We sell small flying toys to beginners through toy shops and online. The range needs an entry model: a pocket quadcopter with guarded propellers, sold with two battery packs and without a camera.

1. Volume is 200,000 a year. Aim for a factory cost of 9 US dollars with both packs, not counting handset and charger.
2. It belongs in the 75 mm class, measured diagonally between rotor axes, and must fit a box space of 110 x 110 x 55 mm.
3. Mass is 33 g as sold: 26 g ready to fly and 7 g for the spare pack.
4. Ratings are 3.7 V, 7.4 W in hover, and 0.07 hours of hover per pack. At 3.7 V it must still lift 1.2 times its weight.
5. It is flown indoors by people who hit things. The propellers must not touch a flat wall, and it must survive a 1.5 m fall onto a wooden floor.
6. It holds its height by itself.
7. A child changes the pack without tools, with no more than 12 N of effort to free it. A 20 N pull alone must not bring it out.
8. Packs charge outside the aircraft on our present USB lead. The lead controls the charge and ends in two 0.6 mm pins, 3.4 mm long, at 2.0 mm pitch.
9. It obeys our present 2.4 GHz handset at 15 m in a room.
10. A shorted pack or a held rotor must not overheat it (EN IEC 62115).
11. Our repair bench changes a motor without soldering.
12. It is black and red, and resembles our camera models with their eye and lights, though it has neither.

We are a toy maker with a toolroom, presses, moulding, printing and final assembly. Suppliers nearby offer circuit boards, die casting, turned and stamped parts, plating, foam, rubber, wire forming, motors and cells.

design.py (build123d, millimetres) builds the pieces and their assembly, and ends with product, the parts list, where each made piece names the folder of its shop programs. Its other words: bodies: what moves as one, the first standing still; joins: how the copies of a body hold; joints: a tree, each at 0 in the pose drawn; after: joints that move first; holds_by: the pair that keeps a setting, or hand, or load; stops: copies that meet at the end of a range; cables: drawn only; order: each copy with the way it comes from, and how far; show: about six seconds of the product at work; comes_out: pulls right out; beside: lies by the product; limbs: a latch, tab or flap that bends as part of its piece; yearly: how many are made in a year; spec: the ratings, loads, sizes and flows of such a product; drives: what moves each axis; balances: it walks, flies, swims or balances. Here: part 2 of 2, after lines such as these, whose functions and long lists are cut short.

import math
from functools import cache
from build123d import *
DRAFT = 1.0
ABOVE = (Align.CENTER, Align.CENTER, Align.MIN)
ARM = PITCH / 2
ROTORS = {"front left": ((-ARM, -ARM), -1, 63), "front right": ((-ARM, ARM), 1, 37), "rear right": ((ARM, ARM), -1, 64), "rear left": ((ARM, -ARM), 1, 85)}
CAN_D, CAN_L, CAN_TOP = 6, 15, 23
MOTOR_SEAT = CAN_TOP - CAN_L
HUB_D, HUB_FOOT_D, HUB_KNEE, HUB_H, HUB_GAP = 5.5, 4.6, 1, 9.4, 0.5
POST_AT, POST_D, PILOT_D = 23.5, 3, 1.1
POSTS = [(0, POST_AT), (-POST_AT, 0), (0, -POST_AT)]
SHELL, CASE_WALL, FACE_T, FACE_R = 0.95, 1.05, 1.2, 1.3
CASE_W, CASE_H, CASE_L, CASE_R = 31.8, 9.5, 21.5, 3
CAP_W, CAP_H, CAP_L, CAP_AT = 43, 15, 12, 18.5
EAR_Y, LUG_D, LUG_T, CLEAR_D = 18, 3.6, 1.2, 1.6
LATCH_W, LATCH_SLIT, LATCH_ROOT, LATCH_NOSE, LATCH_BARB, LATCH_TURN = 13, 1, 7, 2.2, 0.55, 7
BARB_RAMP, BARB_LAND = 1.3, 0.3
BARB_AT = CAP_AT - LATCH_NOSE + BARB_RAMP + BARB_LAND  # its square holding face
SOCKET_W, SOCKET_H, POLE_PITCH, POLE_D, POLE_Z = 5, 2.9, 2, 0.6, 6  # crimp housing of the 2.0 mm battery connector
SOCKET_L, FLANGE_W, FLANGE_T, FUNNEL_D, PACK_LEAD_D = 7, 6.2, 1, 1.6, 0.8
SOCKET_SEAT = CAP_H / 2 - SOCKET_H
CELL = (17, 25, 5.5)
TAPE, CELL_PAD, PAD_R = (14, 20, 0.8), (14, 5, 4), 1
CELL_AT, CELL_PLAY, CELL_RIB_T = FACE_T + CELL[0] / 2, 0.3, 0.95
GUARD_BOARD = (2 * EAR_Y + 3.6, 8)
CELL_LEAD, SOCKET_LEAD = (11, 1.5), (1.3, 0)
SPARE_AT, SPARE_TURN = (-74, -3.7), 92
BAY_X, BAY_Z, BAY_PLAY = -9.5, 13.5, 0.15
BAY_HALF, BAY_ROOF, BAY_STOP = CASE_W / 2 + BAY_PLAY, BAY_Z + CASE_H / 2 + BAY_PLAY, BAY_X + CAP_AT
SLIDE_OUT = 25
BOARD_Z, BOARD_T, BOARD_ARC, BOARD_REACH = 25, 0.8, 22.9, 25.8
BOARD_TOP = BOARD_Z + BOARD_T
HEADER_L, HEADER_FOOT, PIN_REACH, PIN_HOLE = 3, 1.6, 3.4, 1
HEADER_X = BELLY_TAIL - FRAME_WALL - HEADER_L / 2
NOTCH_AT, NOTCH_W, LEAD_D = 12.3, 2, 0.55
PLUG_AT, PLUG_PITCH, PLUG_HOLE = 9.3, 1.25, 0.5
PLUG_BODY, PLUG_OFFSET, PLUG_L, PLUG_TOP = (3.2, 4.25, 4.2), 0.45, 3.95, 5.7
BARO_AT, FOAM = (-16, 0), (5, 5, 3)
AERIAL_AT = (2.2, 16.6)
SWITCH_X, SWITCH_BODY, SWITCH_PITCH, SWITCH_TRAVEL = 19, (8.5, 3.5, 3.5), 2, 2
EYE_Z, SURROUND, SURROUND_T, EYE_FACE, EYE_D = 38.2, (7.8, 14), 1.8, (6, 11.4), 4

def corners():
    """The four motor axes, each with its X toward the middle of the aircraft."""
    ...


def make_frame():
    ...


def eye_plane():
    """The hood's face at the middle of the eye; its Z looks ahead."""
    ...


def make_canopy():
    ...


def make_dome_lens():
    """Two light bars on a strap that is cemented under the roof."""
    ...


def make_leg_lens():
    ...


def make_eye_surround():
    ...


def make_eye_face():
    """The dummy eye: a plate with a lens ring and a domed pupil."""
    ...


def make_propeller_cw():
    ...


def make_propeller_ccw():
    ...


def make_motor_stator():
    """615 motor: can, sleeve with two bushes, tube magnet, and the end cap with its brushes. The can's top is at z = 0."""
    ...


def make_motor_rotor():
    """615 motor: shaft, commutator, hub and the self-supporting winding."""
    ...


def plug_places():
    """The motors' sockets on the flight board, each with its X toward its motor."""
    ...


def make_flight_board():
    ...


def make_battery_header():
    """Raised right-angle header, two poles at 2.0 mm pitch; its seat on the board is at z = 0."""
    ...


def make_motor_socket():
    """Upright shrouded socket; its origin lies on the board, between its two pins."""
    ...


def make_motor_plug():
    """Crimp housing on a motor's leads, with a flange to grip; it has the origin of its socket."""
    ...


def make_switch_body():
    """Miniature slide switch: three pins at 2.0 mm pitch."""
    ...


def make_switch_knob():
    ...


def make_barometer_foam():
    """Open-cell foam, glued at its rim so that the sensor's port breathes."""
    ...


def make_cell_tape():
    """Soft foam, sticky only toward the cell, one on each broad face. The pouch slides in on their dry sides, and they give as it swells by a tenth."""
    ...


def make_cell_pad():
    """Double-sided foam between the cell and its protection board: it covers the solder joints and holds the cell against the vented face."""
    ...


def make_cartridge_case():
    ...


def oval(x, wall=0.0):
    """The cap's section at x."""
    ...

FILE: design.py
@cache
def cap_body(wall=0.0):
    """The cap as a solid, as long as its latch; with wall, the room in it."""
    end = CAP_AT + CAP_L - 1.2 * wall
    with BuildPart() as cap:
        loft([oval(CAP_AT - LATCH_NOSE - wall, wall), oval(end - 0.6 + 0.4 * wall, wall), oval(end, 0.75 * wall + 0.45)], ruled=True)
    return cap.part


def latch_slits():
    with BuildPart() as slits:
        with BuildSketch(Plane((CAP_AT + (LATCH_ROOT - 3) / 2, 0, -0.4 - CAP_H / 2))):
            with GridLocations(0, LATCH_W + LATCH_SLIT, 1, 2):
                Trapezoid(LATCH_SLIT + 0.2, LATCH_ROOT + 3, 90 - DRAFT, rotation=-90)
        extrude(amount=2.4)
    return slits.part


@cache
def make_cartridge_cap():
    nose, under, seat = CAP_AT - LATCH_NOSE, -CAP_H / 2, CASE_L + BOARD_T
    with BuildPart() as rim:
        with Locations((CAP_AT - 3, 0, 0)):
            Box(6, CAP_W + 2, CAP_H + 2)
            with Locations((0, 0, under)):
                Box(6, LATCH_W, CAP_H / 2, mode=Mode.SUBTRACT)
        add(latch_slits())
    with BuildPart() as cap:
        add(cap_body())
        # The latch's barb: its ramp clicks in, and its square back locks until a thumb presses it
        with BuildSketch(Plane.XZ):
            Polygon((nose, under + 0.6), (nose, under + 0.3), (nose + BARB_RAMP, under - LATCH_BARB), (BARB_AT, under - LATCH_BARB), (BARB_AT, under + 0.6), align=None)
        extrude(amount=LATCH_W / 2 - 0.2, both=True)
        add(cap_body(SHELL), mode=Mode.SUBTRACT)
        add(rim.part, mode=Mode.SUBTRACT)
        # Screw bosses, tied to the ends of the oval
        for way in (1, -1):
            for x, grow in ((seat, -0.1), (CAP_AT + CAP_L - 0.9, 0)):
                with BuildSketch(Plane.YZ.offset(x)):
                    with Locations((way * (EAR_Y + 0.4 - grow * 2.5), 0)):
                        SlotOverall(POST_D + 1.2, POST_D + 2 * grow + 0.2)
            loft()
            with BuildSketch(Plane.YZ.offset(seat)):
                with Locations((way * EAR_Y, 0)):
                    Circle(PILOT_D / 2)
            extrude(amount=4.4, mode=Mode.SUBTRACT)
    return cap.part


@cache
def protection_board_outline():
    length, width = GUARD_BOARD
    with BuildSketch() as outline:
        Polygon(*((way * x, way * y) for way in (1, -1) for x, y in ((length / 2 - 7, -width / 2), (length / 2, -1.3), (length / 2, 1.3), (length / 2 - 7, width / 2))), align=None)
        fillet(outline.vertices(), 1.5)
    return outline.sketch


@cache
def make_protection_board():
    with BuildPart() as board:
        with BuildSketch():
            add(protection_board_outline())
            with Locations((EAR_Y, 0), (-EAR_Y, 0)):
                Circle(CLEAR_D / 2, mode=Mode.SUBTRACT)
        extrude(amount=BOARD_T)
    return board.part


@cache
def make_cell():
    """551725 lithium polymer pouch."""
    with BuildPart() as cell:
        Box(*CELL, align=ABOVE)
        fillet(cell.edges(), 1)
    return cell.part


@cache
def make_socket():
    """Two-pole crimp housing at 2.0 mm pitch, with a flange at its back, where the leads leave in line with the contacts."""
    with BuildPart() as socket:
        with Locations((SOCKET_L / 2, 0, SOCKET_SEAT)):
            Box(SOCKET_L, SOCKET_W, SOCKET_H, align=ABOVE)
        chamfer(socket.edges().filter_by(Axis.X).group_by(Axis.Z)[-1], 0.5)
        with Locations((SOCKET_L - FLANGE_T / 2, 0, SOCKET_SEAT)):
            Box(FLANGE_T, FLANGE_W, SOCKET_H, align=ABOVE)
        with Locations(Plane.YZ.rotated((0, 0, 180))):
            with Locations((POLE_PITCH / 2, POLE_Z), (-POLE_PITCH / 2, POLE_Z)):
                CounterSinkHole(POLE_D / 2 + 0.01, FUNNEL_D / 2, PIN_REACH + 0.6)
    return socket.part


@cache
def make_screw(length):
    """Pan-head tapping screw, 1.4 mm, cross recess."""
    with BuildPart() as screw:
        with BuildSketch(Plane.XZ):
            Polygon((0, -length), (0.15, -length), (0.7, 1.1 - length), (0.7, 0), (1.35, 0), (1.35, 0.7), (0.95, 1.15), (0, 1.15), align=None)
        revolve(axis=Axis.Z)
        with Locations((0, 0, 0.6)):
            Box(1.4, 0.35, 1, align=ABOVE, mode=Mode.SUBTRACT)
            Box(0.35, 1.4, 1, align=ABOVE, mode=Mode.SUBTRACT)
    return screw.part


FITTED = Location((BAY_X, 0, BAY_Z))  # the cartridge in the bay
SPARE = Location((*SPARE_AT, CAP_H / 2), SPARE_TURN) * Rot(180, 0, 0)
CARTRIDGES = (FITTED, SPARE)


def rotor_places(hand, z, turned=False):
    return [Location((*corner, z), angle * turned) for corner, way, angle in ROTORS.values() if way == hand]


if __name__ == "__main__":
    stator, rotor = make_motor_stator(), make_motor_rotor()
    assembly = Compound(children=[
        Location() * make_frame(),  # Frame-1
        Location() * make_canopy(),  # Canopy-1
        Location() * make_dome_lens(),  # Dome lens-1
        *[Rot(0, 0, angle) * make_leg_lens() for angle in (0, 180)],  # Leg lens
        eye_plane().location * make_eye_surround(),  # Eye surround-1
        eye_plane().offset(SURROUND_T - 0.5).location * make_eye_face(),  # Eye face-1
        *[place * stator for place in rotor_places(-1, CAN_TOP)],  # Motor CW stator
        *[place * rotor for place in rotor_places(-1, CAN_TOP)],  # Motor CW rotor
        *[place * stator for place in rotor_places(1, CAN_TOP)],  # Motor CCW stator
        *[place * rotor for place in rotor_places(1, CAN_TOP)],  # Motor CCW rotor
        *[place * make_propeller_cw() for place in rotor_places(-1, CAN_TOP + HUB_GAP, True)],  # Propeller CW
        *[place * make_propeller_ccw() for place in rotor_places(1, CAN_TOP + HUB_GAP, True)],  # Propeller CCW
        Pos(0, 0, BOARD_Z) * make_flight_board(),  # Flight board-1
        *[Pos(x, y, BOARD_TOP) * make_screw(4) for x, y in POSTS],  # Board screw
        Pos(HEADER_X, 0, BOARD_Z) * make_battery_header(),  # Battery header-1
        *[Pos(0, 0, BOARD_TOP) * place * make_motor_socket() for place in plug_places()],  # Motor socket
        *[Pos(0, 0, BOARD_TOP) * place * make_motor_plug() for place in plug_places()],  # Motor plug
        Pos(SWITCH_X, 0, BOARD_TOP) * make_switch_body(),  # Power switch-1
        Pos(SWITCH_X - SWITCH_TRAVEL / 2, 0, BOARD_TOP) * make_switch_knob(),  # Switch knob-1
        Pos(*BARO_AT, BOARD_TOP) * make_barometer_foam(),  # Barometer foam-1
        *[place * make_cartridge_case() for place in CARTRIDGES],  # Cartridge case
        *[place * make_cartridge_cap() for place in CARTRIDGES],  # Cartridge cap
        *[place * Plane.YZ.offset(CASE_L).location * make_protection_board() for place in CARTRIDGES],  # Protection board
        *[place * Pos(CELL_AT, 0, z) * make_cell_tape() for place in CARTRIDGES for z in (CELL[2] / 2, -CELL[2] / 2 - TAPE[2])],  # Cell tape
        *[place * Pos(CELL_AT, 0, -CELL[2] / 2) * make_cell() for place in CARTRIDGES],  # Cell
        *[place * Plane.YZ.offset(CASE_L - CELL_PAD[2]).location * make_cell_pad() for place in CARTRIDGES],  # Cell pad
        *[place * make_socket() for place in CARTRIDGES],  # Battery socket
        *[place * Location((CASE_L - LUG_T, y, 0), (0, -90, 0)) * make_screw(5) for place in CARTRIDGES for y in (EAR_Y, -EAR_Y)],  # Cap screw
    ])

MOTOR_CW, MOTOR_CCW = (f"615 coreless brushed motor {hand}, 3.7 V 0.8 A, 1.7 Ohm, 45000 rpm free, 0.8 mm shaft" for hand in ("CW", "CCW"))
SWITCH = "miniature slide switch SPDT 0.3 A, 8.5 x 3.5 x 3.5 mm, 2.0 mm pitch, 8 mm black knob"  # it only drives the gate of the main transistor; aft is on
HANDS = {-1: "CW", 1: "CCW"}
DRIVES = {name: (f"Motor {HANDS[hand]} stator-{k // 2 + 1}", f"Motor {HANDS[hand]} rotor-{k // 2 + 1}", f"Propeller {HANDS[hand]}-{k // 2 + 1}") for k, (name, (_, hand, _)) in enumerate(ROTORS.items())}
LEAD_COLOURS = {-1: ("red plastic", "#2038b0 plastic"), 1: ("white plastic", "black plastic")}  # plus, then minus
SOCKETS, PLUGS = ([f"Motor {piece}-{k + 1}" for k in range(len(ROTORS))] for piece in ("socket", "plug"))
UP, DOWN, AFT, FORE = [0, 0, 1], [0, 0, -1], [1, 0, 0], [-1, 0, 0]


def cable(d, finish, body, place, stations):
    """A lead through (point, direction) stations, given in the coordinates of place."""
    turn = Location((0, 0, 0), place.orientation)
    return {"d": d, "finish": finish, "through": [[body, list((place * Pos(at)).position), list((turn * Pos(way)).position)] for at, way in stations]}


def motor_lead(place, side, finish):
    """From the end cap up the duct, along the strut's channel, through the wall, up through the board's notch and down into its plug."""
    y, duct, top = side * (LEAD_D / 2 + 0.02), CAN_D / 2 + 0.55, BOARD_TOP + PLUG_TOP
    notch, plug = ARM * math.sqrt(2) - NOTCH_AT - LEAD_D / 2 - 0.1, ARM * math.sqrt(2) - PLUG_AT
    return cable(LEAD_D, finish, "frame", place, [((duct - 3.3, y, MOTOR_SEAT), (0, 0, -1)), ((duct - 1.65, y, MOTOR_SEAT - 1.65), (1, 0, 0)), ((duct, y, MOTOR_SEAT), (0, 0, 1)), ((duct, y, 15.5), (0, 0, 1)),
                                                  ((6, y, 19.3), (1, 0, 0.65)), ((12, y, 21.9), (1, 0, 0.3)), ((18, y, 22.8), (1, 0, 0.05)), ((22.4, y, 22.8), (1, 0, 0)),
                                                  ((notch, y, BOARD_Z), UP), ((notch, y, top), UP), (((notch + plug) / 2, y * 1.5, top + (plug - notch) / 2), (1, 0, 0)),
                                                  ((plug, side * PLUG_PITCH / 2, top), DOWN)])


def cartridge_leads(body, place):
    """Cell to protection board; and from the socket's contacts along the channel on the roof, under the cap's rim and round to the back of the board."""
    over, back, leads = CASE_H / 2 + PACK_LEAD_D / 2 + 0.1, CASE_L + BOARD_T, []
    loop = (over - SOCKET_LEAD[1]) / 2
    for side, finish in ((1, "red plastic"), (-1, "black plastic")):
        y, pad_y = side * POLE_PITCH / 2, side * SOCKET_LEAD[0]
        leads.append(cable(PACK_LEAD_D, finish, body, place, [((CELL_AT + CELL[0] / 2, side * (CELL_LEAD[0] - 0.5), CELL_LEAD[1] - 0.5), AFT), ((CASE_L, side * CELL_LEAD[0], CELL_LEAD[1]), AFT)]))
        leads.append(cable(PACK_LEAD_D, finish, body, place, [((SOCKET_L, y, POLE_Z), AFT), ((SOCKET_L + 5, y, over), AFT), ((back + 1, y, over), AFT), ((back + 1 + loop, pad_y, over - loop), DOWN),
                                                              ((back + 1, pad_y, SOCKET_LEAD[1]), FORE), ((back, pad_y, SOCKET_LEAD[1]), FORE)]))
    return leads


def pair(piece, n):
    """The two copies of a piece in cartridge n."""
    return [f"{piece}-{2 * n - 1}", f"{piece}-{2 * n}"]


def cartridge_copies(n):
    return [f"{piece}-{n}" for piece in ("Cartridge case", "Cartridge cap", "Protection board", "Cell", "Cell pad", "Battery socket")] + pair("Cell tape", n) + pair("Cap screw", n)


def cartridge_joins(n):
    return [*([tape, f"Cell-{n}", "glue"] for tape in pair("Cell tape", n)), [f"Cell pad-{n}", f"Cell-{n}", "glue"], [f"Cell pad-{n}", f"Protection board-{n}", "glue"],
            [f"Battery socket-{n}", f"Cartridge case-{n}", "glue"]]


def cartridge_steps(n, place):
    """Cell, board and socket are soldered together in the open. The pack is pushed home by its board, and the socket, on its leads, then drops into the cradle."""
    aft, fore, up, down = (list((Location((0, 0, 0), place.orientation) * Pos(way)).position) for way in (AFT, FORE, UP, DOWN))
    return [{"put": [f"Cartridge case-{n}"]},
            {"group": f"pack {n}", "steps": [{"put": [f"Protection board-{n}"]}, {"put": [f"Cell pad-{n}"], "from": fore, "travel": 5}, {"put": [f"Cell-{n}"], "from": fore, "travel": 5},
                                             *({"put": [tape], "from": way, "travel": 5} for tape, way in zip(pair("Cell tape", n), (up, down)))]},
            {"put": [f"@pack {n}"], "from": aft, "travel": 25},
            {"put": [f"Battery socket-{n}"], "from": up, "travel": 8},
            {"put": [f"Cartridge cap-{n}"], "from": aft, "travel": 15},
            {"put": pair("Cap screw", n), "from": fore, "travel": 25}]


def throttle(degrees):
    return {name: degrees for name in ROTORS}


product = {
    "name": "Mini guarded quadcopter",
    "yearly": 200000,
    "pieces": {
        "Frame": {"folder": "frame", "material": "PP", "finish": "#3a3a3e plastic"},  # impact copolymer of PP
        "Canopy": {"folder": "canopy", "material": "ABS", "finish": "#3a3a3e plastic"},
        "Dome lens": {"folder": "dome_lens", "material": "PC", "finish": "#d8222e plastic"},
        "Leg lens": {"folder": "leg_lens", "material": "PC", "finish": "#d8222e plastic"},
        "Eye surround": {"folder": "eye_surround", "material": "ABS", "finish": "#d8222e plastic"},
        "Eye face": {"folder": "eye_face", "material": "ABS", "finish": "chrome"},
        "Propeller CW": {"folder": "propeller_cw", "material": "PP", "finish": "#ff4034 plastic"},
        "Propeller CCW": {"folder": "propeller_ccw", "material": "PP", "finish": "#ff4034 plastic"},
        "Flight board": {"folder": "flight_board", "material": "FR4", "finish": "green plastic"},
        "Barometer foam": {"folder": "barometer_foam", "material": "foam", "finish": "dark grey foam"},
        "Cartridge case": {"folder": "cartridge_case", "material": "ABS", "finish": "#3a3a3e plastic"},
        "Cartridge cap": {"folder": "cartridge_cap", "material": "ABS", "finish": "#3a3a3e plastic"},
        "Protection board": {"folder": "protection_board", "material": "FR4", "finish": "green plastic"},
        "Cell tape": {"folder": "cell_tape", "material": "foam", "finish": "white foam"},
        "Cell pad": {"folder": "cell_pad", "material": "foam", "finish": "white foam"},
        "Motor CW stator": {"bought": MOTOR_CW, "material": "steel", "finish": "nickel", "grams": 1.5},
        "Motor CW rotor": {"bought": MOTOR_CW, "material": "copper", "finish": "copper", "grams": 0.3},
        "Motor CCW stator": {"bought": MOTOR_CCW, "material": "steel", "finish": "nickel", "grams": 1.5},
        "Motor CCW rotor": {"bought": MOTOR_CCW, "material": "copper", "finish": "copper", "grams": 0.3},
        "Cell": {"bought": "lithium polymer cell 551725, 3.7 V 150 mAh 30C", "finish": "aluminium", "grams": 4.3},
        "Battery socket": {"bought": "battery connector socket, 2 poles, 2.0 mm pitch, 5 A, with leads", "material": "PA6", "finish": "#e8e8ee plastic", "grams": 0.15},
        "Battery header": {"bought": "battery connector header, right angle, 2 poles, 2.0 mm pitch, 5 A", "material": "PA6", "finish": "#e8e8ee plastic", "grams": 0.15},
        "Motor socket": {"bought": "Molex PicoBlade 53047-0210 upright socket, 2 poles, 1.25 mm pitch, keyed", "material": "PA6", "finish": "#e8e8ee plastic", "grams": 0.06},
        "Motor plug": {"bought": "Molex PicoBlade 51021-0200 plug, 2 poles, 1.25 mm pitch, keyed, crimped on the motor's leads", "material": "PA6", "finish": "#e8e8ee plastic", "grams": 0.04},
        "Power switch": {"bought": SWITCH, "material": "steel", "finish": "nickel", "grams": 0.25},
        "Switch knob": {"bought": SWITCH, "material": "PA6", "finish": "#3a3a3e plastic", "grams": 0.05},
        "Board screw": {"bought": "TAPPING 1.4x4"},
        "Cap screw": {"bought": "TAPPING 1.4x5", "finish": "blackened steel"},
    },
    "bodies": {"frame": ["Frame-1"], **{f"{name} rotor": list(copies[1:]) for name, copies in DRIVES.items()}, "cartridge": cartridge_copies(1), "knob": ["Switch knob-1"]},
    "joins": [
        *[[stator, "Frame-1", "press"] for stator, _, _ in DRIVES.values()],
        *[[prop, rotor, "press"] for _, rotor, prop in DRIVES.values()],
        ["Canopy-1", "Frame-1", "snap"],
        *[[copy, "Canopy-1", "glue"] for copy in ("Dome lens-1", "Leg lens-1", "Leg lens-2", "Eye surround-1")],
        ["Eye face-1", "Eye surround-1", "glue"],
        ["Battery header-1", "Flight board-1", "solder"],
        ["Battery header-1", "Frame-1", "press"],
        *[[socket, "Flight board-1", "solder"] for socket in SOCKETS],
        *[[plug, socket, "press"] for plug, socket in zip(PLUGS, SOCKETS)],
        ["Power switch-1", "Flight board-1", "solder"],
        ["Barometer foam-1", "Flight board-1", "glue"],
        *cartridge_joins(1), *cartridge_joins(2),
    ],
    "joints": [
        # Each rotor is driven one way only. The latch's square barb stands 0.6 mm deep behind the frame's two catches; a thumb presses it clear with about 6 N
        *[{"name": name, "type": "hinge", "on": "frame", "moves": f"{name} rotor", "at": [*corner, CAN_TOP], "axis": [0, 0, hand]} for name, (corner, hand, _) in ROTORS.items()],
        {"name": "cartridge", "type": "slide", "on": "frame", "moves": "cartridge", "at": [0, 0, BAY_Z], "axis": AFT, "range": [0, SLIDE_OUT], "comes_out": True,
         "after": {"latch": LATCH_TURN}, "holds_by": ["Cartridge cap-1", "Frame-1"]},
        {"name": "switch", "type": "slide", "on": "frame", "moves": "knob", "at": [SWITCH_X, 0, BOARD_TOP + 2.5], "axis": AFT, "range": [0, SWITCH_TRAVEL], "holds_by": ["Switch knob-1", "Power switch-1"]},
    ],
    "limbs": [{"name": "latch", "of": "Cartridge cap-1", "box": [[CAP_AT - LATCH_NOSE - 1, -(LATCH_W + LATCH_SLIT) / 2, -CAP_H / 2 - 1], [CAP_AT + LATCH_ROOT, (LATCH_W + LATCH_SLIT) / 2, -CAP_H / 2 + 1.6]],
               "at": [BAY_STOP + LATCH_ROOT, 0, BAY_Z - CAP_H / 2 + SHELL / 2], "axis": [0, 1, 0], "range": [0, LATCH_TURN]}],
    "stops": [
        {"joint": "cartridge", "at": 0, "between": ["Cartridge cap-1", "Frame-1"]},
        *[{"joint": "switch", "at": end, "between": ["Switch knob-1", "Power switch-1"]} for end in (0, SWITCH_TRAVEL)],
    ],
    # Direct drive; the speed is the motor's free speed, 45,000 rpm at 3.7 V. It gives 0.785 mNm an ampere, has 1.7 Ohm and idles at 0.04 A; cell, protection, main transistor and leads add 0.27 Ohm for all four
    # A rotor lifts 11.7 g at 25,000 rpm and 0.55 mNm. Hover, at 30.5 g: 20,200 rpm, 0.36 mNm, 0.5 A and 2.5 V a motor. Rated torque is that at 0.55 A, or 0.5 W in the winding
    "drives": [{"joint": name, "by": list(copies[:2]), "rated": 0.0004, "peak": 0.00057, "speed": 270000, "brake": False} for name, copies in DRIVES.items()],
    "balances": True,
    # Rails
    #   VBAT 3.7 V, 2 A in hover, 3.1 A at full throttle, 4.4 A at most: cell, two 0.8 mm leads, protection board, two 0.8 mm leads, socket, header J1 of the flight board, main transistor Q5
    #     Q5 is a P-channel MOSFET of 0.02 Ohm. The slide switch SW1 pulls its gate down for on; a pull-up turns it off
    #     The controller reads this current at the shunt R15, keeps the motors within 3.4 A, and stops them when it shows a jammed rotor for 0.2 s. The protection board opens at 4 A, within 10 %
    #   +3V0 3.0 V, 60 mA: regulator U5, fed from VBAT behind Q5
    # Motors, 0.77 A each at full throttle and 2.2 A stalled, from VBAT by a keyed plug and two 0.55 mm leads, with a low-side MOSFET, a flyback diode and a pull-down that stops it when the logic is off
    #   front left J2 and Q1, front right J3 and Q2, rear right J4 and Q3, rear left J5 and Q4
    # Sensors, on the board: gyroscope and accelerometer U2 and barometer U4 on I2C, battery divider, shunt and a thermistor over the battery bay on the ADC; radio U3 on SPI, with its wire aerial at J6
    # Pulling the cartridge is the hard isolation. It is charged out of the aircraft, through its socket.
    "cables": [
        *[motor_lead(place, side, finish) for place, (_, hand, _) in zip(corners(), ROTORS.values()) for side, finish in zip((-1, 1), LEAD_COLOURS[hand])],
        cable(0.6, "white plastic", "frame", Location(), [((*AERIAL_AT, BOARD_TOP), UP), ((1.5, 13.2, 31.5), (0, -0.6, 1)), ((1.5, 7.5, 41), (0, -1, 0.8)), ((1.5, -5, 43), (0, -1, -0.3))]),
        *cartridge_leads("cartridge", FITTED), *cartridge_leads("frame", SPARE),
    ],
    "order": [
        {"put": ["Frame-1"]},
        *[{"put": list(copies[:2]), "from": UP, "travel": 25} for copies in DRIVES.values()],
        {"group": "board", "steps": [{"put": ["Flight board-1"]}, {"put": ["Battery header-1"], "from": [0, 0, -1], "travel": 6},
                                     {"put": ["Power switch-1", "Switch knob-1"], "from": UP, "travel": 6}, {"put": SOCKETS, "from": UP, "travel": 6}, {"put": ["Barometer foam-1"], "from": UP, "travel": 6}]},
        # The motors' plugs lie out on the struts while the board comes down; their leads then swing into its open notches
        {"put": ["@board"], "from": UP, "travel": 20},
        {"put": [f"Board screw-{k + 1}" for k in range(len(POSTS))], "from": UP, "travel": 10},
        {"put": PLUGS, "from": UP, "travel": 6},
        {"group": "canopy", "steps": [{"put": ["Canopy-1"]}, {"put": ["Dome lens-1", "Leg lens-1", "Leg lens-2"], "from": [0, 0, -1], "travel": 28},
                                      {"put": ["Eye surround-1"], "from": list(eye_plane().z_dir), "travel": 15}, {"put": ["Eye face-1"], "from": list(eye_plane().z_dir), "travel": 15}]},
        {"put": ["@canopy"], "from": UP, "travel": 20},
        {"put": [copies[2] for copies in DRIVES.values()], "from": UP, "travel": 10},
        {"group": "cartridge", "steps": cartridge_steps(1, FITTED)},
        {"put": ["@cartridge"], "from": AFT, "travel": 60},
        {"group": "spare", "steps": cartridge_steps(2, SPARE)},
        {"put": ["@spare"], "from": UP, "travel": 30},
    ],
    "beside": ["Cartridge case-2"],
    "show": [
        {"move": {"switch": SWITCH_TRAVEL}, "seconds": 0.4},
        {"light": True, "seconds": 0.3},
        {"move": throttle(720), "seconds": 1.2},
        {"move": throttle(3600), "seconds": 2.4, "steady": True},
        {"move": {"switch": 0, "latch": LATCH_TURN}, "seconds": 0.4},
        {"move": {"cartridge": SLIDE_OUT}, "seconds": 0.8},
        {"move": {"cartridge": 0}, "seconds": 0.8},
        {"move": {"latch": 0}, "seconds": 0.2},
    ],
    "spec": {"grams": 33, "volts": 3.7, "watts": 7.4, "run_hours": 0.07},
}
